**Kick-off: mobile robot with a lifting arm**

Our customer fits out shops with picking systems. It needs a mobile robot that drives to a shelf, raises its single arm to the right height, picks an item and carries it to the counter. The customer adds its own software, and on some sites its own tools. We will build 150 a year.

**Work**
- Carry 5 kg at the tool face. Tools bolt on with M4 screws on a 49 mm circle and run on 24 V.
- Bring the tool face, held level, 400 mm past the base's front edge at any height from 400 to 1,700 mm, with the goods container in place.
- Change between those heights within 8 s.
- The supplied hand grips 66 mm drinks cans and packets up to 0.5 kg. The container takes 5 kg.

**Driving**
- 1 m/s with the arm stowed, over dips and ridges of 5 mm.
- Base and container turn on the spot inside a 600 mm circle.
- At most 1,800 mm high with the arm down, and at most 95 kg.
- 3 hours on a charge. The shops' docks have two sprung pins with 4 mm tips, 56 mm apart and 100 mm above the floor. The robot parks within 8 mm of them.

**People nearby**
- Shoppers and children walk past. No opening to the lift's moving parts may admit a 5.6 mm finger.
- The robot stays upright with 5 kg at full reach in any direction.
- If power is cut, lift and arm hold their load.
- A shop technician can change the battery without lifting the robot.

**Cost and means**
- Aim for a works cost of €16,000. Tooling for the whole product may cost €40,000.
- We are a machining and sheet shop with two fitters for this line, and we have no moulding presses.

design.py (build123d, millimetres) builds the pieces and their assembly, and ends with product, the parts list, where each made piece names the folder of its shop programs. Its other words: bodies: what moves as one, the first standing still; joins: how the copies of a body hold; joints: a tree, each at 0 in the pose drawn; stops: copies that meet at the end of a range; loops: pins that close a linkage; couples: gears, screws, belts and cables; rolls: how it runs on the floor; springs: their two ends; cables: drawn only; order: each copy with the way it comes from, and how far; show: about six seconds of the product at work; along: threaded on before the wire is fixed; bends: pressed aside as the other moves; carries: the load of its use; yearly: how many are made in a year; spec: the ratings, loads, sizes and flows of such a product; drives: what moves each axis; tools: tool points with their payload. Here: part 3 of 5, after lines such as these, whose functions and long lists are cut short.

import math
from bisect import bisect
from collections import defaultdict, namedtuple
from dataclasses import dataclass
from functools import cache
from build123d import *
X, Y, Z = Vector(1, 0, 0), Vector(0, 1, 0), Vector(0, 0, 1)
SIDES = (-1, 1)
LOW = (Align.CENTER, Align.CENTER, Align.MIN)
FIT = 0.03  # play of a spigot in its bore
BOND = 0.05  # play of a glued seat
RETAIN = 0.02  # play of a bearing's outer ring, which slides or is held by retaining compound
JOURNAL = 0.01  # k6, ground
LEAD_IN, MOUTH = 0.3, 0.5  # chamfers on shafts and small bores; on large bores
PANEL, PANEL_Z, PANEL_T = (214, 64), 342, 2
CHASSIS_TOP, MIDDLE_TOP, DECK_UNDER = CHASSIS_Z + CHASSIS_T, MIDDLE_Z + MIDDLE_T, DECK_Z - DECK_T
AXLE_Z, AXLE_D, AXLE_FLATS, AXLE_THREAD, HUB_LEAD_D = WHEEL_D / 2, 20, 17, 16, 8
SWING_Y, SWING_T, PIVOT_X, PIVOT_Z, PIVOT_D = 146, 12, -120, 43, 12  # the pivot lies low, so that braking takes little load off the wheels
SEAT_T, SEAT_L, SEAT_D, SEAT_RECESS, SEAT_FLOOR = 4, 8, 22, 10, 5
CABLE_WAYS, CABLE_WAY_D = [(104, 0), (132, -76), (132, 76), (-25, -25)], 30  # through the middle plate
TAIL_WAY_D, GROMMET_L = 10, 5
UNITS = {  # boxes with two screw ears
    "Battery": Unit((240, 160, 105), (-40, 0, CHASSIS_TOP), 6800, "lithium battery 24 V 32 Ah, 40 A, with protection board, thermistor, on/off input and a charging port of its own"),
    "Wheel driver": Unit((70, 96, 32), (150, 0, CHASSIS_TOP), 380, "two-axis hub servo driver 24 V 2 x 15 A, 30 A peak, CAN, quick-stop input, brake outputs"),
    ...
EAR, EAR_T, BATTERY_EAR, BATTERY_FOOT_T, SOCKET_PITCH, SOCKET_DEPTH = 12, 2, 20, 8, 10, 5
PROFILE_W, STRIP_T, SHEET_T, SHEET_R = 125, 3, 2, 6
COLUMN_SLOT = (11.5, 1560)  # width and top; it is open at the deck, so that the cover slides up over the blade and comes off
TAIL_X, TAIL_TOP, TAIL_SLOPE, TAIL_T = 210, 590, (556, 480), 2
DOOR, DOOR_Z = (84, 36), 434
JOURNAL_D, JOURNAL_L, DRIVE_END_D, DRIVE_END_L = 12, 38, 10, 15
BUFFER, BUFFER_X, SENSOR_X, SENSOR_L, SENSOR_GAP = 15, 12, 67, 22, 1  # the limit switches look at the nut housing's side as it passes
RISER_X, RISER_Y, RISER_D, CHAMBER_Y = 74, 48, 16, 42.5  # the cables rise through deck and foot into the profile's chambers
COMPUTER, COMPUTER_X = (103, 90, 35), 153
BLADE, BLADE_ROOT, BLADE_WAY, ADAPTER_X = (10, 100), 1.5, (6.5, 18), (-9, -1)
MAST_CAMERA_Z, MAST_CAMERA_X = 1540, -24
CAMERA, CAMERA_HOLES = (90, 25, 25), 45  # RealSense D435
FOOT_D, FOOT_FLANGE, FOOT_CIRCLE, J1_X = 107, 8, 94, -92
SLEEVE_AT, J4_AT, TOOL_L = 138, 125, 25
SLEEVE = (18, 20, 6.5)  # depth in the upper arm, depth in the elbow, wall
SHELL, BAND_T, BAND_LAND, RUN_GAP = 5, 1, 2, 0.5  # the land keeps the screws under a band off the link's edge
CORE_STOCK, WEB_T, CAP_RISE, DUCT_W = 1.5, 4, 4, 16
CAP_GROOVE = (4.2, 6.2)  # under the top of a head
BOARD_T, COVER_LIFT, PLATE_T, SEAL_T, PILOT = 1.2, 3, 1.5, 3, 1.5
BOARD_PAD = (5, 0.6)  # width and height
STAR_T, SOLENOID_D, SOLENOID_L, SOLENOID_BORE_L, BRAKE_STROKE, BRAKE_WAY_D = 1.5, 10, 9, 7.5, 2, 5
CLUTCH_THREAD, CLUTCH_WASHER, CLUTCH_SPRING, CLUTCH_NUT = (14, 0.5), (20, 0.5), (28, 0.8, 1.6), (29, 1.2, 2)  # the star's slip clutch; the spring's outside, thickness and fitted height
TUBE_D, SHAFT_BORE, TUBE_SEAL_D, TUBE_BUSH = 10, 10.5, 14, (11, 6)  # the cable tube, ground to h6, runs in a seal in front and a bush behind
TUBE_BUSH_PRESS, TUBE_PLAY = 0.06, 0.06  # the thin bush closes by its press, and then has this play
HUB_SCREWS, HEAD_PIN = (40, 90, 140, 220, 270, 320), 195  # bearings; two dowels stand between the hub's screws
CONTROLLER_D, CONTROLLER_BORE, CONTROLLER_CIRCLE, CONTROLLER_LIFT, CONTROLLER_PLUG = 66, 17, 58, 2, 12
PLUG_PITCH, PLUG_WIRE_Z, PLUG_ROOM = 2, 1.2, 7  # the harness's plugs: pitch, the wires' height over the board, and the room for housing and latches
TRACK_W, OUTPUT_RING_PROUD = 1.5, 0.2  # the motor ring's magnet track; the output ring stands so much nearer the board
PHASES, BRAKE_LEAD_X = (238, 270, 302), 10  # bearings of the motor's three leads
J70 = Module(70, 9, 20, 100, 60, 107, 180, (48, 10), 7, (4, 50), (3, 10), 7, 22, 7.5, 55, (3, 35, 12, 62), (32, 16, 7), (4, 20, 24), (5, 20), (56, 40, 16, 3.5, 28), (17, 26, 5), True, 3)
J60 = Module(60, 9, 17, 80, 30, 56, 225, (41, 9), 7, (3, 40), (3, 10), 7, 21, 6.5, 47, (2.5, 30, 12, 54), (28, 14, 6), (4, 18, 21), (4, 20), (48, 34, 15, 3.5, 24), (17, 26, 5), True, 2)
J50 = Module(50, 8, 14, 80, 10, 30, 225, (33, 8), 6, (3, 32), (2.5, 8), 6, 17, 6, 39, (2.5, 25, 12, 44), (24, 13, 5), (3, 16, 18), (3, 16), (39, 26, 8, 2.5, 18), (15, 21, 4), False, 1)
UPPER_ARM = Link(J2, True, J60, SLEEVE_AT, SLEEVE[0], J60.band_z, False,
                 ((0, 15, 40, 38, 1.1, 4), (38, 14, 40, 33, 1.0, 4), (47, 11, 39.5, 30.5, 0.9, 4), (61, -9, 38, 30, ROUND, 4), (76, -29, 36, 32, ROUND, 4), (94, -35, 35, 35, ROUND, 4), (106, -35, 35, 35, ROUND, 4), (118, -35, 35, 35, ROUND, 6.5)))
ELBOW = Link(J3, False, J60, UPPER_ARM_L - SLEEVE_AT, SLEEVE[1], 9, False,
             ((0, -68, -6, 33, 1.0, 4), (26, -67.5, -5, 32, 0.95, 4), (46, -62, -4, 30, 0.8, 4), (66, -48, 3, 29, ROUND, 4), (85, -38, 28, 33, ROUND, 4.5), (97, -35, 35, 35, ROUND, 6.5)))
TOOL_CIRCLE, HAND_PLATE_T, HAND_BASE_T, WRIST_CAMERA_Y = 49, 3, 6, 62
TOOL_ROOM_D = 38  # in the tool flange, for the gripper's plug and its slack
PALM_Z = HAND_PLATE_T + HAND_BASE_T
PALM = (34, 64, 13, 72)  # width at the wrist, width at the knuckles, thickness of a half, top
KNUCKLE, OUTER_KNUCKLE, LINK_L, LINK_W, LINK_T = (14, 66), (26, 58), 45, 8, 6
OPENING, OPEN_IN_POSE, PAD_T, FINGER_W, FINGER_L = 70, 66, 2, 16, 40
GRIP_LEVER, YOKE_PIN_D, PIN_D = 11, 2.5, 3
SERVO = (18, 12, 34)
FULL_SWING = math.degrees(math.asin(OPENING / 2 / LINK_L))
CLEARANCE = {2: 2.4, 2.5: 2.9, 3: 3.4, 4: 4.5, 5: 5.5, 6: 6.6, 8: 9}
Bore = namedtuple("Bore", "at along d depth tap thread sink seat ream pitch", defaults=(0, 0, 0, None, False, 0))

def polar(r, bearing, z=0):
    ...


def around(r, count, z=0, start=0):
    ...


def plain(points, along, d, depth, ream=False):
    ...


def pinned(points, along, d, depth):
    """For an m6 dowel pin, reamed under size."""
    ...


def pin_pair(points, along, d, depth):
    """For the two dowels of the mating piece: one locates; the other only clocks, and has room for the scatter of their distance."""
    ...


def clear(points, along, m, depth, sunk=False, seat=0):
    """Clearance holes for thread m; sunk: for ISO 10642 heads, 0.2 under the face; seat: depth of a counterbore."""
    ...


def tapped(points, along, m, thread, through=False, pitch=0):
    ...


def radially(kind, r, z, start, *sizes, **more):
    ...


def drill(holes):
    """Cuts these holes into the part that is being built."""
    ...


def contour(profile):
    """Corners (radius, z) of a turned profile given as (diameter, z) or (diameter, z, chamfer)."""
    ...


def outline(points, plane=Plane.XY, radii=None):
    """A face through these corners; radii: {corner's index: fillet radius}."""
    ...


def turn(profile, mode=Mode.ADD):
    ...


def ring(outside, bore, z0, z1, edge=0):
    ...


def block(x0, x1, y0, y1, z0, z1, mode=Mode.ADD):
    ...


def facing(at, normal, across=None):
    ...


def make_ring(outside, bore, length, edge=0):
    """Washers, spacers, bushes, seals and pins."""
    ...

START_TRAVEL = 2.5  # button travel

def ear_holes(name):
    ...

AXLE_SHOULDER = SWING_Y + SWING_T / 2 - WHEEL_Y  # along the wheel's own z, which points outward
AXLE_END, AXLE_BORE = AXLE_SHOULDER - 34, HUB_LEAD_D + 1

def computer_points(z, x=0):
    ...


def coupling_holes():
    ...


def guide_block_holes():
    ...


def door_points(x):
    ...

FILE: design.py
def service_door_holes():
    return clear([(p.Y, 0, TAIL_T) for p in door_points(0)], -Z, 3, TAIL_T)


def make_service_door():
    with BuildPart() as door:
        with BuildSketch():
            RectangleRounded(DOOR[0] + 30, DOOR[1] + 8, 6)
        extrude(amount=TAIL_T)
        drill(service_door_holes())
    return door.part


def computer_sockets():
    return [Vector(x - COMPUTER[0] / 2, y, COMPUTER[2]) for x in (15, 26) for y in (-36, -26, 26, 36)]


def main_computer_holes():
    return clear(computer_points(COMPUTER[2]), -Z, 3, COMPUTER[2], seat=5.5)


def make_main_computer():
    length, width, height = COMPUTER
    with BuildPart() as case:
        with BuildSketch():
            RectangleRounded(length, width, 5)
        extrude(amount=height)
        with Locations((14, 0, height)):
            with GridLocations(1, 6, 1, 12):
                Box(length - 42, 3, 10, mode=Mode.SUBTRACT)
        with Locations(*computer_sockets()):
            Box(8, 8, 2 * SOCKET_DEPTH, mode=Mode.SUBTRACT)
        for y, w, h in ((-28, 15, 13), (-12, 13, 5), (3, 13, 5), (15.5, 9, 3), (28.5, 14, 5)):
            block(length / 2 - 9, length / 2, y - w / 2, y + w / 2, 12, 12 + h, Mode.SUBTRACT)  # Ethernet, USB and video sockets
        drill(main_computer_holes())
    return case.part


def camera_clamp_holes():
    return clear([(0, s * 6, -SHEET_T - PANEL_T) for s in SIDES], Z, 3, PANEL_T)


def camera_bracket_holes():
    return clear(camera_points(-MAST_CAMERA_X - 5), Z, 3, 5)


def make_camera_bracket():
    """z points out of the column's face; a tongue sits in the top of the slot."""
    reach = -MAST_CAMERA_X
    with BuildPart() as bracket:
        half = [(10, 0), (10, reach - 11), (16, reach - 5), (CAMERA_HOLES / 2 + 6, reach - 5), (CAMERA_HOLES / 2 + 6, reach)]
        extrude(outline([*half, *((-x, z) for x, z in reversed(half))], Plane.XZ), 11, both=True)
        block(0.2 - COLUMN_SLOT[0] / 2, COLUMN_SLOT[0] / 2 - 0.2, -9, 9, 0.3 - SHEET_T, 0)
        drill(camera_bracket_holes() + plain([h.at + Z * PANEL_T for h in camera_clamp_holes()], Z, 2.3, 11))
    return bracket.part


def make_camera_clamp():
    """It reaches up behind the slot's end; the notch for the camera's lead is too narrow for a finger."""
    top = COLUMN_SLOT[1] + 4 - MAST_CAMERA_Z
    with BuildPart() as clamp:
        with BuildSketch(Plane.XY.offset(-SHEET_T)):
            with Locations((0, (top - 11) / 2)):
                RectangleRounded(24, top + 11, 3)
        extrude(amount=-PANEL_T)
        block(-2.2, 2.2, 12.8, top + 1, -SHEET_T - PANEL_T - 1, 1 - SHEET_T, Mode.SUBTRACT)
        drill(camera_clamp_holes())
    return clamp.part


# ---------------------------------------------------------------- joint modules
def tie_points(m, z):
    """The screws that clamp the circular spline; its faces hold more than the joint's peak torque."""
    return around(m.tie[3] / 2, m.tie[2], z, 180 / m.tie[2])


def tie_seat_z(m):
    return m.tie[1] - 2 * m.tie[0] - m.cup_l


def hub_points(m, z):
    return [polar(m.hub_screws[2] / 2, bearing, z) for bearing in HUB_SCREWS]


HUB_PIN_DEPTH = 4  # in the flexspline


def hub_pin_points(m, z):
    return around(m.hub_screws[2] / 2, 2, z)


def hub_seat_z(m):
    return m.face_z - m.hub_screws[0] - 0.3


def gear_housing_profile(m):
    return ring(m.d - FIT, m.pilot_d, -m.gear_l, 0, LEAD_IN)


def gear_housing_holes(m):
    return clear(tie_points(m, 0), -Z, m.tie[0], m.gear_l) + radially(tapped, m.d / 2, -m.band_z, 30, m.radial[0], (m.d - m.pilot_d) / 2 + 0.2, through=True)


def make_gear_housing(m):
    with BuildPart() as housing:
        turn(gear_housing_profile(m))
        drill(gear_housing_holes(m))
    return housing.part


def winding_room(m):
    """Inner and outer diameter and floor of the groove for the front end turns."""
    return m.ball[1] + 3.5, m.motor[0] - 2.4, m.stack_z + m.motor[2] + m.motor[3] + 0.5


def motor_housing_profile(m):
    seal, seat, lip, stator, shoulder = m.ball[0] + 6, m.ball[1] + RETAIN, m.ball[0] + 4, m.motor[0] + BOND, winding_room(m)[1]
    end, stack_top, ball_top = m.wall_z - PILOT, m.stack_z + m.motor[2], m.front_ball_z + m.ball[2]
    return [(seal, m.front_z, LEAD_IN), (m.pilot_d - FIT, m.front_z, LEAD_IN), (m.pilot_d - FIT, -m.cup_l), (m.d - 0.2, -m.cup_l, LEAD_IN), (m.d - 0.2, end, LEAD_IN),
            (stator, end, LEAD_IN), (stator, stack_top), (shoulder, stack_top), (shoulder, m.front_ball_z), (seat, m.front_ball_z, LEAD_IN), (seat, ball_top),
            (lip, ball_top), (lip, m.front_z - SEAL_T), (seal, m.front_z - SEAL_T)]


def motor_housing_holes(m):
    return tapped(tie_points(m, -m.cup_l), -Z, m.tie[0], 2 * m.tie[0] + 1) + tapped(around(m.rear_r, 3, m.wall_z - PILOT, 30), Z, 2, 6)


def make_motor_housing(m):
    hub, shoulder, floor = winding_room(m)
    with BuildPart() as housing:
        turn(motor_housing_profile(m))
        turn(ring(shoulder, hub, m.front_ball_z - 0.5, floor), Mode.SUBTRACT)
        drill(motor_housing_holes(m))
    return housing.part


def rear_housing_profile(m):
    hub, seat, lip, spigot, top = winding_room(m)[0], m.ball[1] + RETAIN, m.ball[1] - 3.5, m.motor[0] + BOND - FIT, m.stack_z - 0.5
    return [(seat, top, LEAD_IN), (hub, top, LEAD_IN), (hub, m.wall_z), (spigot, m.wall_z, LEAD_IN), (spigot, m.wall_z - PILOT), (m.d - 1, m.wall_z - PILOT, LEAD_IN), (m.d - 1, m.board_z, LEAD_IN),
            (m.d - 14, m.board_z, LEAD_IN), (m.d - 14, m.room_z), (lip, m.room_z), (lip, m.rear_ball_z - 0.5), (seat, m.rear_ball_z - 0.5)]


def lead_ways(m, z):
    return [polar(m.d / 2 - 9, bearing, z) for bearing in PHASES]


def rear_housing_holes(m):
    length = m.wall_z - PILOT - m.board_z
    return (clear(around(m.rear_r, 3, m.board_z, 30), Z, 2, length, seat=3.3 if m.brake else 2.3) + tapped(around(m.rear_r, 3, m.board_z, 90), Z, 2, 6 if m.brake else length, not m.brake)
            + plain(lead_ways(m, m.room_z), Z, 2.5, m.wall_z - m.room_z))


def make_rear_housing(m):
    with BuildPart() as housing:
        turn(rear_housing_profile(m))
        with BuildSketch(Plane.XY.offset(m.board_z)):
            Circle(m.d / 2)
            with PolarLocations(m.rear_r, 3, 90):
                Rectangle(12, BOARD_PAD[0], mode=Mode.SUBTRACT)  # the board lies on these three pads only
        extrude(amount=BOARD_PAD[1], mode=Mode.SUBTRACT)
        drill(rear_housing_holes(m))
    return housing.part


def brake_way(m):
    return Vector(BRAKE_LEAD_X, m.brake_r, m.plate_z - PLATE_T)


def rear_plate_holes(m):
    top, length = m.plate_z + COVER_LIFT, COVER_LIFT + PLATE_T
    vents = [polar(m.d / 2 - 6, a, m.plate_z) for a in range(240, 301, 15)]
    return clear(around(m.rear_r, 3, top, 90), -Z, 2, length) + plain(vents, -Z, 3, PLATE_T) + plain([brake_way(m) + Z * PLATE_T] * m.brake, -Z, BRAKE_WAY_D, PLATE_T) + plain([(0, m.brake_r, top)] * m.brake, -Z, SOLENOID_D, length, ream=True)


def make_rear_plate(m):
    with BuildPart() as plate:
        with BuildSketch(Plane.XY.offset(m.plate_z)):
            Circle((m.d - 1) / 2)
            RectangleRounded(m.d - 12, PLUG_PITCH * (2 * m.poles + 2) + PLUG_ROOM, 4, mode=Mode.SUBTRACT)  # window for the harness and its plugs
        extrude(amount=-PLATE_T)
        with Locations(*around(m.rear_r, 3, m.plate_z, 90)):
            Cylinder(2.4, COVER_LIFT, align=LOW)
        if m.brake:
            with Locations((0, m.brake_r, m.plate_z)):
                Cylinder(SOLENOID_D / 2 + 1.5, COVER_LIFT, align=LOW)
            block(-2.4, 2.4, m.brake_r, m.rear_r, m.plate_z, m.plate_z + COVER_LIFT)
        drill(rear_plate_holes(m))
    return plate.part


def rotor_shaft_profile(m, stock=0):
    """stock: what the lathe leaves on the journals for the grinder."""
    end, journal, seat, bore = m.shaft_end_d, m.ball[0] + JOURNAL + stock, m.motor[4] - BOND, SHAFT_BORE
    top, rear, collar, bush = -m.gear_l + 1, m.rear_ball_z + m.ball[2], m.ball[0] + 2, m.tail_z + TUBE_BUSH[1]
    tail, shoulder = (CLUTCH_THREAD[0], m.room_z) if m.brake else (end - BOND, m.star_z)
    return [(bore, top, LEAD_IN), (end - FIT, top, LEAD_IN), (end - FIT, m.front_z + 0.5), (journal, m.front_z + 0.5, LEAD_IN), (journal, m.front_ball_z), (collar, m.front_ball_z),
            (collar, m.front_ball_z - 0.4), (max(seat + 1.5, collar + 1), m.front_ball_z - 0.4), (max(seat + 1.5, collar + 1), m.stack_z + m.motor[2]), (seat, m.stack_z + m.motor[2]),
            *([(seat, m.stack_z, LEAD_IN), (collar, m.stack_z), (collar, rear)] if seat > collar + 1 else [(seat, rear, 0.5)]),
            (journal, rear), (journal, shoulder, LEAD_IN), (tail, shoulder), (tail, m.tail_z, LEAD_IN), (TUBE_BUSH[0], m.tail_z, LEAD_IN), (TUBE_BUSH[0], bush), (bore, bush)]


def make_rotor_shaft(m):
    with BuildPart() as shaft:
        turn(rotor_shaft_profile(m))
        for s in SIDES:
            block(-m.d, m.d, s * (m.flats - BOND) / 2, s * m.d, m.front_z + 0.5, 0, Mode.SUBTRACT)
    return shaft.part


def output_flange_profile(m):
    spigot, seat = m.hub[1] - FIT, TUBE_D + BOND
    return [(m.bore, m.face_z, 1.5), (m.d - FIT, m.face_z, 0.5), (m.d - FIT, m.flange_z, LEAD_IN), (m.race[0] - 4, m.flange_z), (m.race[0] - 4, m.race[1]),
            (spigot, m.race[1]), (spigot, -2, LEAD_IN), (seat, -2, LEAD_IN), (seat, m.race[1]), (m.bore, m.race[1])]


def head_points(m, z):
    return around(m.head[1] / 2, 6, z, 30)


def head_pin_point(m, z):
    return polar(m.head[1] / 2, HEAD_PIN, z)


def output_flange_holes(m):
    return (clear(hub_points(m, m.face_z), -Z, m.hub_screws[0], m.face_z - m.race[1], seat=m.face_z - hub_seat_z(m))
            + tapped(head_points(m, m.face_z), -Z, m.head[0], m.flange_t + RUN_GAP, through=True)
            + pinned(hub_pin_points(m, m.face_z), -Z, m.hub_pins[0], m.face_z - m.race[1]) + pinned([head_pin_point(m, m.face_z)], -Z, m.head[0], m.flange_t + RUN_GAP)
            + radially(tapped, m.d / 2, m.socket_screws_z, 0, m.radial[0], m.radial[1] - 1.5))


def make_output_flange(m):
    with BuildPart() as flange:
        turn(output_flange_profile(m))
        drill(output_flange_holes(m))
    return flange.part


TUBE_LIP = 0.5  # of the encoder ring, which keeps the leads off the tube's end


def cable_tube_profile(m, stock=0):
    """stock: what is left on the diameter for the grinder. The chamfers lead it through seal and bush."""
    z0, z1, edge = m.magnet_z + TUBE_LIP, m.race[1], LEAD_IN + stock / 2
    return [(m.bore, z0), (TUBE_D + stock, z0, edge), (TUBE_D + stock, z1, edge), (m.bore, z1)]

def make_cable_tube(m):
    with BuildPart() as tube:
        turn(cable_tube_profile(m))
    return tube.part


def make_tube_bush():
    """As it is sold, before it is pressed in."""
    return make_ring(TUBE_BUSH[0] + TUBE_BUSH_PRESS, TUBE_D + TUBE_PLAY + TUBE_BUSH_PRESS, TUBE_BUSH[1], 0.15)


def make_brake_star(m):
    with BuildPart() as star:
        with BuildSketch():
            Circle(m.brake_r - 3.5)
            with PolarLocations(m.brake_r - 3, 6):
                RectangleRounded(8, 4, 1)
            Circle(CLUTCH_THREAD[0] / 2 + 0.1, mode=Mode.SUBTRACT)
        extrude(amount=STAR_T)
    return star.part


def make_disc_spring():
    """As fitted: its inner edge presses on the washer above, its rim on the nut."""
    (outside, thickness, height), bore = CLUTCH_SPRING, CLUTCH_THREAD[0] + 0.2
    with BuildPart() as spring:
        turn([(outside, 0), (outside, thickness), (bore, height), (bore, height - thickness)])
    return spring.part


CLUTCH_THREAD_L = CLUTCH_NUT[2] + 1.2
ENCODER_BORE = 9  # the motor's magnet ring is so much wider inside than encoder_d


def clutch_nut_profile():
    (outside, plate, length), bore, spigot = CLUTCH_NUT, CLUTCH_THREAD[0], J70.encoder_d + ENCODER_BORE - BOND
    return [(bore, 0), (outside, 0), (outside, -plate), (spigot, -plate), (spigot, -length, LEAD_IN), (bore, -length)]


def clutch_nut_holes():
    """For a pin spanner."""
    return plain(around(CLUTCH_NUT[0] / 2 - 2.4, 2, -CLUTCH_NUT[1]), Z, 2, CLUTCH_NUT[1])


def make_clutch_nut():
    """Set with high-strength thread lock, so that the star slips at 0.9 N m in J1 and J2, 0.55 in J3: twice what holds the rated load, and under the reducer's peak."""
    with BuildPart() as nut:
        turn(clutch_nut_profile())
        drill(clutch_nut_holes())
    return nut.part


def drive_board_holes(m):
    """Diameter and place of each hole, seen from the side that faces the motor."""
    return [(m.bore + 3, Vector()), *((2.2, p) for p in around(m.rear_r, 3, 0, 90)), *[(4, Y * m.brake_r)] * m.brake]


def make_drive_board(m):
    """The parts' side is up; in the module it faces the rear plate."""
    with BuildPart() as board:
        Cylinder((m.d - 1) / 2, BOARD_T, align=LOW)
        drill([Bore(Vector(p.X, -p.Y, 0), Z, d, BOARD_T) for d, p in drive_board_holes(m)])
    return board.part


def roller_race(m, side):
    """The vee between the two rings, from top to bottom; side 1 is the outer ring."""
    d, width = m.race[0] + side * 0.4, m.race[1]
    return [(d, width), (d, width / 2 + 1.6), (d + 3.2, width / 2), (d, width / 2 - 1.6), (d, 0)]


def make_output_bearing_outer_ring(m):
    with BuildPart() as race:
        turn([*roller_race(m, 1)[:-1], (m.race[0] + 0.4, 0.5), (m.pilot_d - 3, 0.5), (m.pilot_d - 3, -PILOT), (m.pilot_d - FIT, -PILOT, LEAD_IN), (m.pilot_d - FIT, 0), (m.d + 2, 0), (m.d + 2, m.race[1], LEAD_IN)])
        drill(clear(tie_points(m, m.race[1]), -Z, m.tie[0], m.race[1], seat=m.race[1] - tie_seat_z(m)))
    return race.part


def make_output_bearing_inner_ring(m):
    with BuildPart() as race:
        turn([*roller_race(m, -1), (m.hub[1], 0, LEAD_IN), (m.hub[1], m.race[1], LEAD_IN)])
        drill(clear(hub_points(m, m.race[1]), -Z, m.hub_screws[0], m.race[1]) + plain(hub_pin_points(m, m.race[1]), -Z, m.hub_pins[0], m.race[1]))
    return race.part


def make_circular_spline(m):
    teeth, top = 2.54 * m.frame + 0.1, -m.gear_l
    with BuildPart() as spline:
        turn([(teeth, top + PILOT), (m.pilot_d - FIT, top + PILOT, LEAD_IN), (m.pilot_d - FIT, top), (m.d - 0.1, top, LEAD_IN), (m.d - 0.1, -m.cup_l, LEAD_IN), (m.pilot_d, -m.cup_l, LEAD_IN), (m.pilot_d, m.front_z), (teeth, m.front_z)])
        drill(clear(tie_points(m, top), -Z, m.tie[0], m.spline_w))
    return spline.part


def flexspline_holes(m):
    return tapped(hub_points(m, 0), -Z, m.hub_screws[0], m.hub[2], through=True) + plain(hub_pin_points(m, 0), -Z, m.hub_pins[0], HUB_PIN_DEPTH)


def make_flexspline(m):
    teeth, mouth = 2.54 * m.frame - 0.3, m.front_z + 0.5
    with BuildPart() as cup:
        turn([(m.hub[1], 0, LEAD_IN), (m.hub[0], 0), (m.hub[0], -1), (teeth - 0.4, -1, 1.5), (teeth - 0.4, -m.gear_l + 2), (teeth, -m.gear_l + PILOT), (teeth, mouth),
              (teeth - 1.6, mouth), (teeth - 1.6, -1.6, 1.2), (m.hub[0], -1.6), (m.hub[0], -m.hub[2]), (m.hub[1], -m.hub[2])])
        drill(flexspline_holes(m))
    return cup.part


def make_wave_generator(m):
    outside, z0, z1 = 2.54 * m.frame - 2.2, m.front_z + 0.5, -m.gear_l + 1
    balls = 0.86 * outside
    with BuildPart() as cam:
        turn([(m.shaft_end_d, z0, LEAD_IN), (outside, z0, LEAD_IN), (outside, z1, LEAD_IN), (balls + 3, z1), (balls + 3, z1 - 2.5), (balls - 3, z1 - 2.5), (balls - 3, z1),
              (balls - 8, z1), (balls - 8, z1 - 3), (m.shaft_end_d + 4, z1 - 3), (m.shaft_end_d + 4, z1 + SEAL_T), (TUBE_SEAL_D, z1 + SEAL_T, LEAD_IN), (TUBE_SEAL_D, z1), (m.shaft_end_d, z1)])
        with Locations(*around(balls / 2, 15, z1 - 2.5)):
            Cylinder(1.4, 2, align=LOW)
        for s in SIDES:
            block(-3, 3, s * m.flats / 2, s * (m.flats / 2 + 1), z0 + LEAD_IN, z1)
    return cam.part


def make_stator(m):
    with BuildPart() as stack:
        turn(ring(m.motor[0], m.motor[1], m.stack_z, m.stack_z + m.motor[2]))
        with Locations((0, 0, m.stack_z)):
            with PolarLocations((m.motor[0] + m.motor[1]) / 4 - 2.5, 12, 15):
                Box((m.motor[0] - m.motor[1]) / 2 + 0.4, 0.09 * m.motor[1], m.motor[2], align=LOW, mode=Mode.SUBTRACT)
    return stack.part


def make_winding(m):
    outside, inside, stack, turns = m.motor[0] - 3.8, m.motor[1] + 2, m.motor[2], m.motor[3]
    with BuildPart() as coils:
        for z in (m.stack_z - turns, m.stack_z + stack):
            turn(ring(outside, inside, z, z + turns, 0.6))
        with Locations((0, 0, m.stack_z - 1)):
            with PolarLocations((outside + inside) / 4 - 0.2, 12, 15):
                Box((outside - inside) / 2 - 2, 0.09 * m.motor[1] - 0.2, stack + 2, align=LOW)
    return coils.part


def make_rotor(m):
    with BuildPart() as rotor:
        turn(ring(m.motor[1] - 1, m.motor[4], m.stack_z, m.stack_z + m.motor[2]))
        with Locations((0, 0, m.stack_z)):
            with PolarLocations((m.motor[1] - 1) / 2, 14):
                Box(3, 0.8, m.motor[2], align=LOW, mode=Mode.SUBTRACT)  # between the magnets
    return rotor.part


def make_motor_encoder_ring(m):
    """A web on the clutch nut or on the shaft. The track at its rim has the rotor's 14 poles, and stands clear of the output ring's chip"""
    bore, top = (m.encoder_d + ENCODER_BORE, -CLUTCH_NUT[1]) if m.brake else (m.shaft_end_d, 0)
    inside, low, web = m.track_d - 2 * TRACK_W, m.magnet_z - m.collar_z, m.tail_z - m.collar_z
    with BuildPart() as magnet:
        turn([(bore, top), (m.track_d, top), (m.track_d, low), (inside, low), (inside, web), (bore, web)])
    return magnet.part


def make_output_encoder_ring(m):
    with BuildPart() as magnet:
        turn([(m.bore, -OUTPUT_RING_PROUD, 0.4), (m.encoder_d + 7.5, -OUTPUT_RING_PROUD), (m.encoder_d + 7.5, 1.6), (TUBE_D + BOND, 1.6), (TUBE_D + BOND, TUBE_LIP), (m.bore, TUBE_LIP)])
    return magnet.part


def make_shaft_seal(bore, outside):
    at = lambda share: bore + share * (outside - bore)
    with BuildPart() as seal:
        turn([(at(1 / 3), 0), (outside, 0, LEAD_IN), (outside, SEAL_T), (at(2 / 3), SEAL_T), (at(0.6), 1.2), (at(1 / 6), 2.4), (bore, 2.4), (bore, 1.8)])
    return seal.part


def make_wave_spring(m):
    return make_ring(m.ball[1] - 0.3, m.ball[1] - 3.4, 0.5)


def make_brake_solenoid():
    with BuildPart() as coil:
        turn([(3.1, 0), (SOLENOID_D - BOND, 0, LEAD_IN), (SOLENOID_D - BOND, -SOLENOID_L, LEAD_IN), (0, -SOLENOID_L), (0, -SOLENOID_BORE_L), (3.1, -SOLENOID_BORE_L)])
    return coil.part


def make_brake_pin():
    return make_ring(3, 0, SOLENOID_BORE_L + J70.star_z - J70.parts_z + STAR_T - BRAKE_STROKE, LEAD_IN)


# ---------------------------------------------------------------- arm links
def resampled(rows, x0, x1, step=5):
    """Rows at even steps, on curves that pass through the given ones and never overshoot them."""
    rows = [*rows, (x1 + 1, *rows[-1][1:])]
    rates = [[(v - u) / (b[0] - a[0]) for u, v in zip(a, b)] for a, b in zip(rows, rows[1:])]
    slopes = [rates[0], *([2 * p * q / (p + q) if p * q > 0 else 0 for p, q in zip(a, b)] for a, b in zip(rates, rates[1:])), rates[-1]]
    count, out = round((x1 - x0) / step), []
    for x in (x0 + (x1 - x0) * i / count for i in range(count + 1)):
        k = bisect([r[0] for r in rows], x) - 1
        h = rows[k + 1][0] - rows[k][0]
        t = (x - rows[k][0]) / h
        out.append([(1 + 2 * t) * (1 - t) ** 2 * a + t * (1 - t) ** 2 * h * p + t * t * (3 - 2 * t) * b + t * t * (t - 1) * h * q for a, b, p, q in zip(rows[k], rows[k + 1], slopes[k], slopes[k + 1])])
    return out


def neck_section(x, z0, z1, half, fullness):
    """Four conics; a fullness of ROUND gives an ellipse."""
    mid = (z0 + z1) / 2
    corners = [(0, z0), (half, z0), (half, mid), (half, z1), (0, z1), (-half, z1), (-half, mid), (-half, z0), (0, z0)]
    return Wire([Edge.make_bezier(*(Vector(x, y, z) for y, z in corners[k:k + 3]), weights=[1, fullness, 1]) for k in (0, 2, 4, 6)])


@cache
def neck(link, x0, x1, inside=False):
    rows, sections = resampled(link.rows, x0, x1), []
    for k, (x, z0, z1, half, fullness, wall) in enumerate(rows):
        a, b = rows[max(k - 1, 0)], rows[min(k + 1, len(rows) - 1)]
        under, top, side = (inside * wall * math.hypot(1, (b[i] - a[i]) / (b[0] - a[0])) for i in (1, 2, 3))
        sections.append(neck_section(x, z0 + under, z1 - top, half - side, fullness))
    return Solid.make_loft(sections)


def barrel_section(link, inside=False, past=0):
    """Half section of the barrel or head round the pitch axis, or of the cored room in it."""
    m, split = link.pitch.module, link.pitch.split
    core, mouth = m.d / 2 - CORE_STOCK, m.r - 8 - CORE_STOCK
    top, bottom, face = split + link.pitch.head, split - link.pitch.barrel, split + m.face_z
    if link.is_head and inside:
        return outline([(0, split - 1 - past), (core, split - 1 - past), (core, face - 2), (10, face - 1), (10, face + WEB_T + 1), (mouth, face + WEB_T + 2), (mouth, top + 1 + past), (0, top + 1 + past)], Plane.XZ, {2: 2, 5: 2})
    if link.is_head:
        return outline([(0, split + RUN_GAP - past), (m.r, split + RUN_GAP - past), (m.r, top), (0, top)], Plane.XZ, {2: 4})
    if inside:
        return outline([(0, bottom + 3.5), (core, bottom + 5), (core, split + 1 + past), (0, split + 1 + past)], Plane.XZ, {1: 3})
    return outline([(0, bottom), (m.r, bottom + 1.8), (m.r, split + past), (0, split + past)], Plane.XZ, {1: 8})


def link_skin(link, past=0):
    with BuildPart() as skin:
        revolve(barrel_section(link, past=past), Axis.Z)
        add(neck(link, 0, link.end + past))
    return skin.part


def link_room(link, past=0):
    """What the sand core leaves hollow."""
    m, face = link.pitch.module, link.pitch.split + link.pitch.module.face_z
    floor, ceiling = face - 2.5, link.rows[2][2] - 3.4
    with BuildPart() as room:
        revolve(barrel_section(link, True, past), Axis.Z)
        add(neck(link, m.r + 0.5 if link.is_head else 12, link.end + 1 + past, True))
        if link.is_head:  # duct from under the cap into the neck
            with BuildSketch(Plane.YZ.offset(5)):
                with Locations((0, (floor + ceiling) / 2)):
                    RectangleRounded(m.duct_w, ceiling - floor, 3)
            extrude(amount=m.r)
            block(5, m.d / 2 - CORE_STOCK - 1.5, -m.duct_w / 2, m.duct_w / 2, face - 5, floor + 3)
    return room.part


def tube_end(link):
    """z points out of the link's tube, from its end face."""
    return facing((link.end, 0, 0), X, Z)


def tube_cuts(link):
    """Bores and grooves of the tube's end: (outer diameter, inner diameter, from, to) along its own z."""
    m, cuts = link.tube, [(link.tube.d, 0, -link.depth, 1)]
    if link.relief:
        cuts.append((m.d + 3, 0, -m.race[1], 1))
    return cuts + [(2 * m.r + 4, 2 * (m.r - BAND_T), -link.band - m.band_w / 2, m.band_w / 2 - link.band)]


def barrel_cuts(link):
    m, split, top = link.pitch.module, link.pitch.split, link.pitch.split + link.pitch.head
    if link.is_head:
        mouth = 2 * m.r - 16
        return [(m.d, 0, split, split + m.face_z), (m.d + 3, 0, split, split + m.flange_z), (mouth, 0, split + m.face_z + WEB_T, top + 1), (mouth + 1.6, 0, top - CAP_GROOVE[1], top - CAP_GROOVE[0])]
    return [(m.d, 0, split - m.depth, split + 1), (2 * m.r + 2, 2 * (m.r - BAND_T), split - BAND_LAND - m.band_w, split - BAND_LAND)]


def lead_in(d, z, inward):
    """The chamfer at the mouth of a bore."""
    return [(0, z), (d + 2 * MOUTH, z), (d, z + inward * MOUTH), (0, z + inward * MOUTH)]


def band_holes(m, z, start):
    return radially(clear, m.r - BAND_T, z, start, m.radial[0], SHELL - BAND_T + 0.5, sunk=True)


def carried(place, holes):
    return [h._replace(at=point(place, h.at), along=way(place, h.along)) for h in holes]


def point(place, at):
    return (place * Pos(Vector(at))).position


def way(place, along):
    return point(place, along) - place.position


def tube_holes(link):
    return carried(tube_end(link), band_holes(link.tube, -link.band, 0 if link.relief else 30))


def barrel_holes(link):
    m, split = link.pitch.module, link.pitch.split
    web = split + m.face_z + WEB_T
    return clear(head_points(m, web), -Z, m.head[0], WEB_T) + plain([head_pin_point(m, web)], -Z, m.head[0], WEB_T, ream=True) if link.is_head else band_holes(m, split - m.band_z, 30)


def make_link(link):
    m, split = link.pitch.module, link.pitch.split
    with BuildPart() as shell:
        add(link_skin(link))
        add(link_room(link), mode=Mode.SUBTRACT)
        for cut in [*(ring(*cut) for cut in barrel_cuts(link)), lead_in(m.d, split + m.flange_z, 1) if link.is_head else lead_in(m.d, split, -1)]:
            turn(cut, Mode.SUBTRACT)
        for cut in [*(ring(*cut) for cut in tube_cuts(link)), lead_in(link.tube.d, -link.tube.race[1] * link.relief, -1)]:
            revolve(outline([(link.end + z, r) for r, z in contour(cut)], Plane.XZ), Axis.X, mode=Mode.SUBTRACT)
        drill(barrel_holes(link) + tube_holes(link))
    return shell.part


def make_joint_cap(pitch):
    """A black dome with four fingers that snap into the head's groove."""
    r, outside, (neck, tip) = pitch.module.r - 4.5, pitch.module.r - 8.15, CAP_GROOVE
    inside = outside - 0.9
    finger = [(outside, 0.3), (outside, -neck - 0.1), (outside + 0.6, -neck - 0.45), (outside - 0.2, 0.2 - tip), (inside, 0.2 - tip), (inside, 0.3)]
    with BuildPart() as cap:
        with BuildSketch(Plane.XZ):
            with BuildLine():
                ThreePointArc((0, CAP_RISE), (r / 2, 0.8 + 0.755 * (CAP_RISE - 0.8)), (r, 0.8))
                Polyline((r, 0.8), (r, 0), (inside - 1, 0), (0, CAP_RISE - 1.6), (0, CAP_RISE))
            make_face()
        revolve(axis=Axis.Z)
        for bearing in range(37, 360, 90):
            revolve(outline(finger, Plane(origin=(0, 0, 0), x_dir=polar(1, bearing), z_dir=polar(1, bearing - 90))), Axis.Z, 16)
    return cap.part


def make_band(m):
    """Its bore is smaller than its seat."""
    return make_ring(2 * m.r, band_bore(m), m.band_w)


def band_bore(m):
    return 2 * (m.r - BAND_T) - 0.6


ARM_FOOT_L = ADAPTER_X[0] - J1_X
ARM_FOOT_GROOVE = (2 * (J70.r - BAND_T), -BAND_LAND - J70.band_w, -BAND_LAND)  # diameter, from, to


def arm_foot_profile():
    m, z = J70, -ARM_FOOT_L
    return [(m.d, 0, MOUTH), (2 * m.r, 0, LEAD_IN), (2 * m.r, z + FOOT_FLANGE, 2), (FOOT_D, z + FOOT_FLANGE, 1.5), (FOOT_D, z, 0.5), (m.d, z, 0.5)]


def arm_foot_holes():
    return band_holes(J70, -J70.band_z, 30) + clear(around(FOOT_CIRCLE / 2, 6, FOOT_FLANGE - ARM_FOOT_L, 30), -Z, 5, FOOT_FLANGE, seat=4.5)


def make_arm_foot():
    with BuildPart() as foot:
        turn(arm_foot_profile())
        turn(ring(FOOT_D, *ARM_FOOT_GROOVE), Mode.SUBTRACT)
        drill(arm_foot_holes())
    return foot.part


def arm_sleeve_profile():
    return ring(J60.d - FIT, J60.d - 2 * SLEEVE[2], 0.3 - SLEEVE[0], SLEEVE[1] - 0.3, 0.5)


def arm_sleeve_holes():
    return [h for z in (-UPPER_ARM.band, ELBOW.band) for h in radially(tapped, J60.d / 2, z, 30, J60.radial[0], SLEEVE[2] + 0.2, through=True)]


def make_arm_sleeve():
    with BuildPart() as sleeve:
        turn(arm_sleeve_profile())
        drill(arm_sleeve_holes())
    return sleeve.part


def tool_flange_profile():
    m = J50
    return [(m.d + 3, RUN_GAP, LEAD_IN), (2 * m.r, RUN_GAP, LEAD_IN), (2 * m.r, TOOL_L, 1), (TOOL_ROOM_D, TOOL_L, 0.5), (TOOL_ROOM_D, m.face_z), (m.d, m.face_z), (m.d, m.flange_z, LEAD_IN), (m.d + 3, m.flange_z)]


def tool_points(z):
    return [polar(TOOL_CIRCLE / 2, a, z) for a in (60, 120, 240, 300)]


TOOL_PIN_DEPTH = 4


def tool_pin_points(z, start=30):
    return around(TOOL_CIRCLE / 2, 2, z, start)


def tool_flange_holes():
    return (radially(clear, J50.r, J50.socket_screws_z, 0, J50.radial[0], SHELL + 0.5, sunk=True) + tapped(around(TOOL_CIRCLE / 2, 6, TOOL_L, 30), -Z, 4, 6.2)
            + pinned(tool_pin_points(TOOL_L, 0), -Z, 3, TOOL_PIN_DEPTH))  # they keep camera and gripper in place at each refit


def make_tool_flange():
    with BuildPart() as flange:
        turn(tool_flange_profile())
        drill(tool_flange_holes())
    return flange.part


def controller_points(z):
    return around(CONTROLLER_CIRCLE / 2, 3, z, 30)


def make_arm_controller():
    with BuildPart() as board:
        Cylinder(CONTROLLER_D / 2, BOARD_T, align=LOW)
        drill(plain(controller_points(0), Z, 2.7, BOARD_T) + plain([Vector()], Z, CONTROLLER_BORE, BOARD_T))
    return board.part


# ---------------------------------------------------------------- hand
def camera_points(z, y=0):
    return [Vector(s * CAMERA_HOLES / 2, y, z) for s in SIDES]


def make_camera():
    """Its back lies on z = 0."""
    with BuildPart() as case:
        with BuildSketch():
            RectangleRounded(CAMERA[0], CAMERA[1], 11)
        extrude(amount=CAMERA[2])
        fillet(case.edges().group_by(Axis.Z)[0], 2)
        with BuildSketch(Plane.XY.offset(CAMERA[2])):
            RectangleRounded(CAMERA[0] - 3, CAMERA[1] - 3, 9.5)
        extrude(amount=-1, mode=Mode.SUBTRACT)
        drill(tapped(camera_points(0), Z, 3, 5))
    return case.part


def make_camera_glass():
    with BuildPart() as glass:
        with BuildSketch(Plane.XY.offset(CAMERA[2] - 1)):
            RectangleRounded(CAMERA[0] - 3, CAMERA[1] - 3, 9.5)
        extrude(amount=1)
        with Locations(*[(x, 0, CAMERA[2]) for x in (-32, -17, 11, 33)]):
            Cylinder(4, 0.8, mode=Mode.SUBTRACT)
    return glass.part


def wrist_camera_plate_holes():
    return clear(tool_points(0), Z, 4, HAND_PLATE_T) + clear(camera_points(0, WRIST_CAMERA_Y), Z, 3, HAND_PLATE_T) + pin_pair(tool_pin_points(0), Z, 3, HAND_PLATE_T)


def make_wrist_camera_plate():
    with BuildPart() as plate:
        with BuildSketch():
            Circle(J50.r)
            with Locations((0, WRIST_CAMERA_Y / 2)):
                Rectangle(36, WRIST_CAMERA_Y)
            with Locations((0, WRIST_CAMERA_Y)):
                RectangleRounded(CAMERA_HOLES + 14, 16, 5)
            fillet(vertices().filter_by(lambda v: abs(abs(v.X) - 18) < 0.01), 2.5)
            with Locations((0, 17)):
                SlotCenterToCenter(34, 11, rotation=90, mode=Mode.SUBTRACT)  # way of the gripper's and the camera's leads
        extrude(amount=HAND_PLATE_T)
        drill(wrist_camera_plate_holes())
    return plate.part


def palm_screws(z):
    return [Vector(sx * (PALM[0] / 2 - 4), sy * PALM[2] / 2, z) for sx in SIDES for sy in SIDES]


def gripper_base_profile():
    return ring(2 * J50.r, 10, HAND_PLATE_T, PALM_Z, 0.5)


def gripper_base_holes():
    return clear(tool_points(PALM_Z), -Z, 4, HAND_BASE_T, seat=4) + clear(palm_screws(HAND_PLATE_T), Z, 2.5, HAND_BASE_T, seat=3) + pin_pair(tool_pin_points(HAND_PLATE_T), Z, 3, HAND_BASE_T)


def make_gripper_base():
    with BuildPart() as base:
        turn(gripper_base_profile())
        drill(gripper_base_holes())
    return base.part


def knuckles():
    return [(s * x, z) for x, z in (KNUCKLE, OUTER_KNUCKLE) for s in SIDES]


PALM_TIES = (PALM[0] / 2 - 3.5, 36)  # the screws that hold the two halves together


def gripper_half_holes():
    thick = PALM[2]
    return (pinned([(x, LINK_T / 2 + 0.2, z) for x, z in knuckles()], Y, PIN_D, thick - LINK_T / 2 - 0.2) + tapped([p for p in palm_screws(PALM_Z) if p.Y > 0], Z, 2.5, 6)
            + clear([(PALM_TIES[0], thick, PALM_TIES[1])], -Y, 2.5, thick, seat=3) + tapped([(-PALM_TIES[0], 0, PALM_TIES[1])], Y, 2.5, 8))


def make_gripper_half():
    """Both halves are this piece: one screw goes in from each side."""
    wrist, wide, thick, top = PALM
    side = [(wrist / 2, PALM_Z), (wrist / 2, 36), (wide / 2, 52), (wide / 2, 62), (wide / 2 - 12, top)]
    inner, servo_top = Plane.XZ, PALM_Z + 4 + SERVO[2]
    with BuildPart() as half:
        extrude(outline([*side, *((-x, z) for x, z in reversed(side))], inner, {1: 12, 2: 6, 3: 5, 4: 5, 5: 5, 6: 5, 7: 6, 8: 12}), thick, dir=Y)
        block(-wide, wide, 0, LINK_T / 2 + 0.2, 51, top, Mode.SUBTRACT)  # the links swing here
        with BuildSketch(inner):
            with Locations((0, servo_top - SERVO[2] / 2)):
                RectangleRounded(SERVO[0] + 0.1, SERVO[2] + 0.1, 2.2)
            with Locations((0, (PALM_Z + top) / 2)):
                Rectangle(13, top - PALM_Z)  # the lead's way, and the yoke's guide
        extrude(amount=SERVO[1] / 2 + 0.05, dir=Y, mode=Mode.SUBTRACT)
        drill(gripper_half_holes())
    return half.part


def make_gripper_servo():
    with BuildPart() as case:
        with BuildSketch(Plane.XZ):
            with Locations((0, PALM_Z + 4 + SERVO[2] / 2)):
                RectangleRounded(SERVO[0], SERVO[2], 2.3)
        extrude(amount=SERVO[1] / 2, both=True)
        drill(plain([(0, 0, PALM_Z + 4 + SERVO[2])], -Z, 4.05, 26))
    return case.part


YOKE_Z = (-9.5, 3)  # about its pins
ROD_THREAD, YOKE_FLOOR = 4, 4.5


def make_gripper_rod():
    """z = 0 at the yoke's pins."""
    with BuildPart() as rod:
        turn([(0, -36), (4, -36), (4, YOKE_Z[0]), (3, YOKE_Z[0]), (3, YOKE_Z[0] + ROD_THREAD, LEAD_IN), (0, YOKE_Z[0] + ROD_THREAD)])
    return rod.part


def yoke_pins():
    return [s * (KNUCKLE[0] - GRIP_LEVER) for s in SIDES]


def gripper_yoke_holes():
    return pinned([(x, SERVO[1] / 2, 0) for x in yoke_pins()], -Y, YOKE_PIN_D, SERVO[1]) + tapped([(0, 0, YOKE_Z[0])], Z, 3, YOKE_FLOOR, through=True)


def make_gripper_yoke():
    with BuildPart() as yoke:
        block(-6.3, 6.3, -SERVO[1] / 2 + 0.1, SERVO[1] / 2 - 0.1, *YOKE_Z)
        block(-7, 7, -LINK_T / 2 - 0.2, LINK_T / 2 + 0.2, YOKE_Z[0] + YOKE_FLOOR, YOKE_Z[1], Mode.SUBTRACT)
        drill(gripper_yoke_holes())
    return yoke.part


def gripper_link_holes():
    return plain([(0, y, LINK_T / 2) for y in (0, LINK_L)], -Z, PIN_D + 0.05, LINK_T, ream=True)


def make_gripper_link(driven):
    """Along y from its knuckle; the driven one has a forked lever toward the yoke."""
    with BuildPart() as link:
        with BuildSketch():
            with Locations((0, LINK_L / 2)):
                SlotCenterToCenter(LINK_L, LINK_W, rotation=90)
            if driven:
                with Locations(Rot(0, 0, 180 + FULL_SWING / 2)):
                    RectangleRounded(GRIP_LEVER + 2.2, 6, 0.8, align=(Align.MIN, Align.CENTER))
                    with Locations((GRIP_LEVER + 2, 0)):
                        SlotCenterToCenter(4.6, YOKE_PIN_D + 0.1, mode=Mode.SUBTRACT)
                fillet(vertices().filter_by(lambda v: 3.9 < math.hypot(v.X, v.Y) < 8 and v.X < 0 and abs(v.Y) > 0.1), 1.2)
        extrude(amount=LINK_T / 2, both=True)
        drill(gripper_link_holes())
    return link.part


FINGER_PINS = [(0, 0), (OUTER_KNUCKLE[0] - KNUCKLE[0], OUTER_KNUCKLE[1] - KNUCKLE[1])]
PAD_X, PAD_Y, FORK_Y = PAD_T - KNUCKLE[0], (10, FINGER_L), 5


def gripper_finger_holes():
    return pinned([(x, y, FINGER_W / 2) for x, y in FINGER_PINS], -Z, PIN_D, FINGER_W)


def make_gripper_finger():
    """Its origin is the driven link's pin; it points along y."""
    shape = [(PAD_X, FINGER_L), (PAD_X, 6), (-5, -3), (13, -14), (18, -7), (5, 10), (PAD_X + 5, FINGER_L)]
    with BuildPart() as finger:
        extrude(outline(shape, radii={2: 4, 3: 4, 4: 4, 5: 10, 6: 3}), FINGER_W / 2, both=True)
        block(-20, 20, -20, FORK_Y, -LINK_T / 2 - 0.1, LINK_T / 2 + 0.1, Mode.SUBTRACT)
        drill(gripper_finger_holes())
    return finger.part


def make_finger_pad():
    with BuildPart() as pad:
        with BuildSketch():
            RectangleRounded(FINGER_W, PAD_Y[1] - PAD_Y[0], 2)
        extrude(amount=PAD_T)
    return pad.part


# ---------------------------------------------------------------- the parts list
PIECES, PLACES, BODIES = {}, defaultdict(list), defaultdict(list, frame=[])
JOINS, JOINTS, COUPLES, DRIVES, LOOPS, STOPS, SPRINGS = [], [], [], [], [], [], []
ALU, WHITE, BLACK, SILVER, STEEL = "aluminium 6061-T6", "white paint", "black plastic", "anodised aluminium", "mild steel S235"


def made(material, finish, *names, **more):
    PIECES.update({name: {"folder": name.lower().replace(" ", "_"), "material": material, "finish": finish, **more} for name in names})


def bought(text, *parts):
    """parts: name, material, finish, grams, and the threads if it has any."""
    for name, material, finish, grams, *threads in parts:
        PIECES[name] = {"bought": text, "material": material, "finish": finish, "grams": grams, **({"threads": threads[0]} if any(threads) else {})}


def threads_of(holes):
    return [{"male": False, "d": h.tap, "pitch": h.pitch, "from": list(h.at), "to": list(h.at + h.along * h.thread)} for h in holes if h.tap]


def thread(male, d, pitch, z0, z1):
    return [{"male": male, "d": d, "pitch": pitch, "from": [0, 0, z0], "to": [0, 0, z1]}]


made(STEEL, "black powder paint", "Chassis plate", "Middle plate")
made("free-cutting steel 11SMnPb30", "zinc steel", "Lower post", "Upper post")
made("structural steel S355", "zinc steel", "Swing arm")
made("steel C45", "zinc steel", "Pivot shaft")
made("spring steel", "blackened steel", "Suspension spring")
made("acetal (POM)", BLACK, "Spring seat", "Contact block", "Top cap")
made("brass C360", "nickel", "Charging contact")
made("ABS", "white plastic", "Front skirt", "Rear skirt", "Slot floor", "Top cover", "Service door")
made("acrylic", "#dff4ff plastic", "Front diffuser", "Rear diffuser")
made("aluminium 5052-H32", WHITE, "Front cover", "Rear cover", "Side panel", "Service hatch", "Baffle")
made("aluminium 5052-H32", "grey paint", "Front panel")
made("aluminium 5052-H32", SILVER, "Camera clamp")
made(ALU, "black paint", "Deck")
made("aluminium 6063-T6", SILVER, "Column profile")
made(ALU, SILVER, "Pivot block", "Nut strip", "Column foot", "Gusset", "Top plate", "Motor spacer", "Carriage plate", "Nut housing", "Stop block", "Arm sleeve", "Tool flange", "Gripper base", "Gripper half", "Gripper yoke")
made(ALU, WHITE, "Arm foot", "Wrist camera plate")
made("steel C45", WHITE, "Arm adapter")
made(ALU, "black anodised aluminium", "Drive link", "Outer link", "Gripper finger")
made("aluminium A356", WHITE, "Shoulder", "Upper arm", "Elbow", "Forearm", "Inner wrist", "Outer wrist")
made("ABS", WHITE, "Tail")
made("stainless steel 303", "steel", "Clutch nut", threads=thread(False, *CLUTCH_THREAD, -CLUTCH_NUT[2], 0))
made("PA12", BLACK, "Recess liner")
made("PA12", "#a85a32 plastic", "Camera bracket")
made("foam", "black foam", "Floor pad", "End pad")
made("rubber NBR", "black rubber", "Finger pad", "Side strip")
made("FR4", "green", "Power board", "Arm controller")
for name, unit in UNITS.items():
    bought(unit.text, (name, "aluminium", "#2a5caa plastic" if name == "Battery" else "dark grey paint", unit.grams, threads_of(ear_holes(name))))
bought("hub servo motor, 170 mm tyre, 24 V 250 W, 10 N m, 25 N m peak, with 4096 line encoder and spring-applied brake 5 N m",
       ("Hub motor stator", "steel", "steel", 1950, thread(True, AXLE_THREAD, 2, AXLE_END, AXLE_SHOULDER - SWING_T + 0.5)),
       ("Hub motor rotor", "aluminium", "black paint", 1250), ("Tyre", "polyurethane", "black rubber", 400))
bought("swivel castor with a short trail of 15, top plate 60 x 60, 50 x 20 nylon, 50 kg", ("Castor plate", "zinc steel", "zinc steel", 86), ("Castor fork", "zinc steel", "zinc steel", 93), ("Castor wheel", "PA6", "grey plastic", 26))
bought("sintered bronze bush 12 x 16 x 12", ("Pivot bush", "sintered bronze", "bronze", 7))
bought("storage basket 320 x 200 x 160, perforated, with two grips", ("Basket", "ABS", "white plastic", 490), ("Basket handle", "ABS", "grey plastic", 3))
bought("2D laser scanner, 10 m, 360 degrees, 5 V 2 W, USB", ("Laser scanner", "PC", BLACK, 105))
bought("ultrasonic sensor 16 mm, 12 V", ("Ultrasonic sensor", "ABS", "dark grey plastic", 8))
bought("ultrasonic sensor pair 48 x 14, 12 V", ("Ultrasonic pair", "ABS", "dark grey plastic", 12))
bought("pressure-sensitive safety edge 22 x 6, self-adhesive", ("Safety edge", "rubber EPDM", "black rubber", 127))
bought("LED strip 12 V 2 W in polyurethane, self-adhesive", ("Front light strip", "polyurethane", "white plastic", 26), ("Rear light strip", "polyurethane", "white plastic", 17))
bought("depth camera 58 x 45 degrees, 0.35 to 2 m, USB 5 V 2 W", ("Base camera", "aluminium", BLACK, 35, threads_of(tapped(camera_points(0), Z, 3, 5))))
bought("depth camera RealSense D435, 90 x 25 x 25, USB 5 V 3 W", ("Camera", "aluminium", "aluminium", 68, threads_of(tapped(camera_points(0), Z, 3, 5))), ("Camera glass", "glass", "black paint", 4))
bought("panel push button 16 mm, momentary, flush, 3 A, lit 12 V", ("Start button body", "stainless steel 304", "stainless steel", 13.7, thread(True, 16, 1, 0, -15)),
       ("Start button", "stainless steel 304", "stainless steel", 2.3), ("Start button nut", "nickel brass", "nickel", 2.4, thread(False, 16, 1, -2, -5)))
bought("GX aviation connector, 16 mm panel socket, 2 pins, 125 V, 7 A", ("Charging socket", "zinc alloy, nickel plated", "blackened steel", 9.6, thread(True, 16, 1, 0, 11.5)),
       ("Socket insert", "phenolic", BLACK, 1.2), ("Socket pins", "brass, silver plated", "brass", 0.91), ("Socket nut", "brass, nickel plated", "nickel", 1.4, thread(False, 16, 1, 2, 4)))
bought("snap-in USB-A panel coupler", ("USB port", "ABS", BLACK, 6))
bought("snap-in USB-C panel coupler", ("USB C port", "ABS", "white plastic", 5))
bought("emergency stop button 16 mm, 30 mm head, twist release, 2 NC", ("Stop button body", "pa6", "yellow plastic", 5, thread(True, 16, 1, -9.5, -0.5)), ("Stop button head", "pa6", "red plastic", 6),
       ("Stop button nut", "pa6", "grey plastic", 1.5, thread(False, 16, 1, -5.9, -2)), ("Stop button contacts", "pa6", "grey plastic", 5))
bought("main computer, Jetson Xavier NX in a case 90 x 103 x 35, 12 V 20 W", ("Main computer", "aluminium", "dark grey paint", 420))
for d in (BRAKE_WAY_D, TAIL_WAY_D, RISER_D, CABLE_WAY_D):
    bought(f"push-in rubber grommet for a {d} mm hole, bore {d - 2}", (f"Grommet {d}", "rubber NBR", "black rubber", round(d / 30, 1)))
bought("aluminium spacer 6 x 3.2 x 8", ("Board spacer", "aluminium", "aluminium", 0.5))
bought("profile rail and carriage 15, standard, 1120 long, 11.4 kN", ("Guide rail", "bearing steel", "ground steel", 1620), ("Guide block", "bearing steel", "ground steel", 180, threads_of(guide_block_holes())))
bought("ball screw and nut 16 x 10, thread 1165 long, 10.8 kN", ("Ball screw", "bearing steel", "bright steel", 1700, thread(True, 12, 1, -JOURNAL_L, 14 - JOURNAL_L)), ("Ball nut", "bearing steel", "grey steel", 241))
bought("ball screw support unit FK12, paired angular contact bearings", ("Support housing", "steel", "blackened steel", 170), ("Support inner rings", "bearing steel", "ground steel", 30))
bought("lock nut M12 x 1 with set screw", ("Lock nut", "steel", "blackened steel", 14, thread(False, 12, 1, 0, 8)))
bought("BEARING 6000", ("Top bearing outer ring", "bearing steel", "ground steel", 12), ("Top bearing inner ring", "bearing steel", "ground steel", 7))
bought("external circlip 10, DIN 471", ("Circlip", "spring steel", "blackened steel", 0.4))
bought("servo motor, 60 frame, 24 V 280 W, 1.27 N m, 3.8 N m peak, brake 1.3 N m, multi-turn absolute encoder", ("Lift motor", "aluminium", "black paint", 1620), ("Lift motor shaft", "steel", "bright steel", 78))
bought("disc coupling 32 x 32, bores 10 and 14, clamping hubs, 4 N m", ("Coupling", "aluminium", "aluminium", 52, threads_of(coupling_holes())))
bought("rubber buffer 15 x 15, M4 stud", ("Buffer", "rubber", "black rubber", 6, thread(True, 4, 0.7, -10, 0)))
bought("inductive proximity switch M8 x 1, flush, range 2 mm on all metals, 24 V, with thread lock", ("Limit sensor", "brass", "nickel", 8, thread(True, 8, 1, 0, SENSOR_L)))
bought("photoelectric proximity switch M8 x 1, range 10 mm, 24 V, with thread lock", ("Basket sensor", "brass", "nickel", 8, thread(True, 8, 1, 0, SENSOR_L)))
for name in ("Left", "Right"):
    bought(f"brush strip 16 x 1.5, self-adhesive, {name.lower()}", (f"{name} brush strip", "PA6", BLACK, 20))
    PIECES[f"{name} brush strip"]["flexible"] = True
bought("drag chain end bracket for a 15 x 19 chain", ("Chain end", "PA6", BLACK, 6))
bought("brake solenoid 24 V 1.5 W, 10 x 9, hardened pin sprung out, stroke 2", ("Brake solenoid", "steel", "zinc steel", 5), ("Brake pin", "steel", "bright steel", 1))
bought("disc spring DIN 2093 C, 28 x 14.2 x 0.8, 1.8 free, 800 N", ("Disc spring", "spring steel", "blackened steel", 2.9))
bought("bronze shim washer 14 x 20 x 0.5", ("Friction washer", "phosphor bronze", "bronze", 0.7))
bought("rotary shaft seal 10 x 14 x 3, type G, nbr", ("Tube seal", "rubber NBR", "black rubber", 0.4))
bought("thin-wall plastic plain bearing 10 x 11 x 6, bore E10 after pressing into H7", ("Tube bush", "PEEK", "grey plastic", 0.15))
bought("micro linear servo actuator 24 V 5 W, 140 N, stroke 11, with force sensor and encoder, CAN FD with 120 ohm terminator", ("Gripper servo", "aluminium", "black paint", 24), ("Gripper rod", "stainless steel", "bright steel", 3, thread(True, 3, 0.5, YOKE_Z[0], YOKE_Z[0] + ROD_THREAD)))
MODULE_GRAMS = {70: (160, 115, 92, 44, 62, 115, 52, 66), 60: (110, 75, 62, 30, 36, 82, 34, 43), 50: (72, 42, 40, 19, 22, 33, 15, 13)}

for m in (J70, J60, J50):
    d, g, (bore, outside, width) = m.d, MODULE_GRAMS[m.d], m.ball
    made(ALU, SILVER, f"Gear housing {d}", f"Motor housing {d}", f"Rear housing {d}", f"Rear plate {d}")
    made("aluminium 7075-T6", SILVER, f"Output flange {d}")
    made("steel C45", "bright steel", f"Rotor shaft {d}", **{"threads": thread(True, *CLUTCH_THREAD, m.tail_z, m.tail_z + CLUTCH_THREAD_L)} if m.brake else {})
    made("stainless steel 304", "steel", f"Cable tube {d}", *[f"Brake star {d}"] * m.brake)
    made("FR4", "green", f"Drive board {d}")
    made("PA12", BLACK, f"Joint cap {d}")
    made("silicone", "#202022 rubber", f"Band {d}")
    bought(f"bolted crossed roller bearing {m.hub[1]} x {d + 2} x {m.race[1]}, sealed, pitch circle {m.race[0]}", (f"Output bearing outer ring {d}", "bearing steel", "grey steel", g[0]), (f"Output bearing inner ring {d}", "bearing steel", "ground steel", g[1]))
    bought(f"strain wave reducer, high-torque short cup component set {m.frame}, {m.ratio} to 1, {m.rated} N m", (f"Circular spline {d}", "cast iron", "grey steel", g[2]),
           (f"Flexspline {d}", "alloy steel", "bright steel", g[3], threads_of(flexspline_holes(m))), (f"Wave generator {d}", "bearing steel", "bright steel", g[4]))
    bought(f"frameless torque motor {m.motor[0]} x {m.motor[2]}, bore {m.motor[4]}, 24 V, {m.rated / m.ratio / 0.7:.2f} N m", (f"Stator {d}", "laminated silicon steel", "steel", g[5]),
           (f"Winding {d}", "copper, potted", "copper", g[6]), (f"Rotor {d}", "steel ring with neodymium magnets", "nickel", g[7]))
    bought("BEARING 6803" if m.brake else "thin section ball bearing 6702, 15 x 21 x 4", (f"Rotor bearing outer ring {bore}", "bearing steel", "ground steel", width), (f"Rotor bearing inner ring {bore}", "bearing steel", "ground steel", width - 2.5))
    bought(f"rotary shaft seal {bore} x {bore + 6} x 3, type G, nbr", (f"Shaft seal {bore}", "rubber NBR", "black rubber", 1))
    bought(f"wave spring washer for a bearing of {outside}, 0.5 fitted, 1.2 free", (f"Wave spring {bore}", "spring steel", "blackened steel", 0.4))
    bought(f"magnetic encoder ring {m.track_d}, 14 poles axial, neodymium {'N35H' if m.brake else 'N48H'} on an aluminium web",
           (f"Motor encoder ring {bore}", "aluminium and neodymium", "dark grey plastic", 3 if m.brake else 4))
    bought(f"magnetic encoder ring {m.encoder_d + 7.5}, absolute, 2 poles diametric, neodymium N48H, epoxy coated", (f"Output encoder ring {bore}", "neodymium", "dark grey plastic", 2.5))


# ---------------------------------------------------------------- where each copy stands, and the order of assembly
HERE = Location()
STANDARDS = {"Cap screw": "ISO4762", "Countersunk screw": "ISO10642", "Button screw": "ISO7380", "Tapping screw": "TAPPING", "Dowel pin": "ISO2338", "Nylon nut": "ISO10511", "Washer": "ISO7089"}


def put(name, body="frame", place=HERE):
    PLACES[name].append(place)
    BODIES[body].append(copy := f"{name}-{len(PLACES[name])}")
    return copy


def standard(kind, size, body, place):
    PIECES[f"{kind} {size}"] = {"bought": f"{STANDARDS[kind]} {size}"}
    return put(f"{kind} {size}", body, place)


def numbers(vector):
    return [round(v, 5) for v in vector]


def step(copies, toward, travel=60, place=HERE, **more):
    return {"put": [copies] if isinstance(copies, str) else list(copies), "from": numbers(way(place, toward)), "travel": travel, **more}


def group(name, steps, toward, travel, place=HERE):
    return [{"group": name, "steps": steps}, step("@" + name, toward, travel, place)]


def first(*copies):
    return {"put": list(copies)}


def screws(kind, m, length, holes, place=HERE, body="frame", farther=5):
    """A screw in each of these holes; those that go in the same way make one step. Those in metal get medium thread lock."""
    steps = {}
    for h in carried(place, holes):
        depth = h.seat[1] if h.seat else (h.sink - 2.24 * m) / 2 if h.sink else 0
        copy = standard(f"{kind} screw", f"{'' if kind == 'Tapping' else 'M'}{m}x{length}", body, facing(h.at + h.along * depth, -h.along))
        steps.setdefault(tuple(round(v, 2) + 0 for v in h.along), step([], -h.along, round(length + depth + farther)))["put"].append(copy)
    return list(steps.values())


def only(holes, m, **marks):
    return [h for h in holes if h.d == CLEARANCE[m] and not h.tap and all(getattr(h, k) == v for k, v in marks.items())]


def join(how, copy, *others):
    JOINS.extend([copy, other, how] for other in others)
    return copy


def joint(name, kind, on, place, along=Z, **more):
    JOINTS.append({"name": name, "type": kind, "on": on, "moves": more.pop("moves", name), "at": numbers(place.position), "axis": numbers(way(place, along)), **more})


def unit_place(name):
    return Pos(UNITS[name].at) * Rot(180 * (UNITS[name].at[2] == DECK_UNDER), 0, 0)


def fit_unit(name):
    place = unit_place(name)
    return [step(put(name, "frame", place), Z, 150, place), *screws("Cap", *((5, 16) if name == "Battery" else (4, 8)), ear_holes(name), place)]


def fit_grommets(d, mouths, outward, piece, body="frame"):
    return step([join("press", put(f"Grommet {d}", body, facing(p, outward)), piece) for p in mouths], outward, 10)


def fit_dowels(size, points, along, piece, place=HERE, body="frame"):
    """Each is pressed in from the side that along points to, until its end stands at its point."""
    return step([join("press", standard("Dowel pin", size, body, place * facing(p, along)), piece) for p in points], along, 30, place)


def fit_button(name, place):
    joint(name, "slide", "frame", place, -Z, range=[0, START_TRAVEL])
    return [step([put("Start button body", "frame", place), put("Start button", name, place)], Z, 45, place), step(put("Start button nut", "frame", place), -Z, 40, place)]


def fit_camera(body, place):
    return [put("Camera", body, place), put("Camera glass", body, place)]


def seat_screw(place, body="frame"):
    return screws("Cap", 5, 10, clear([Z * (SEAT_T + SEAT_L)], -Z, 5, SEAT_FLOOR, seat=SEAT_T + SEAT_L - SEAT_FLOOR), place, body)
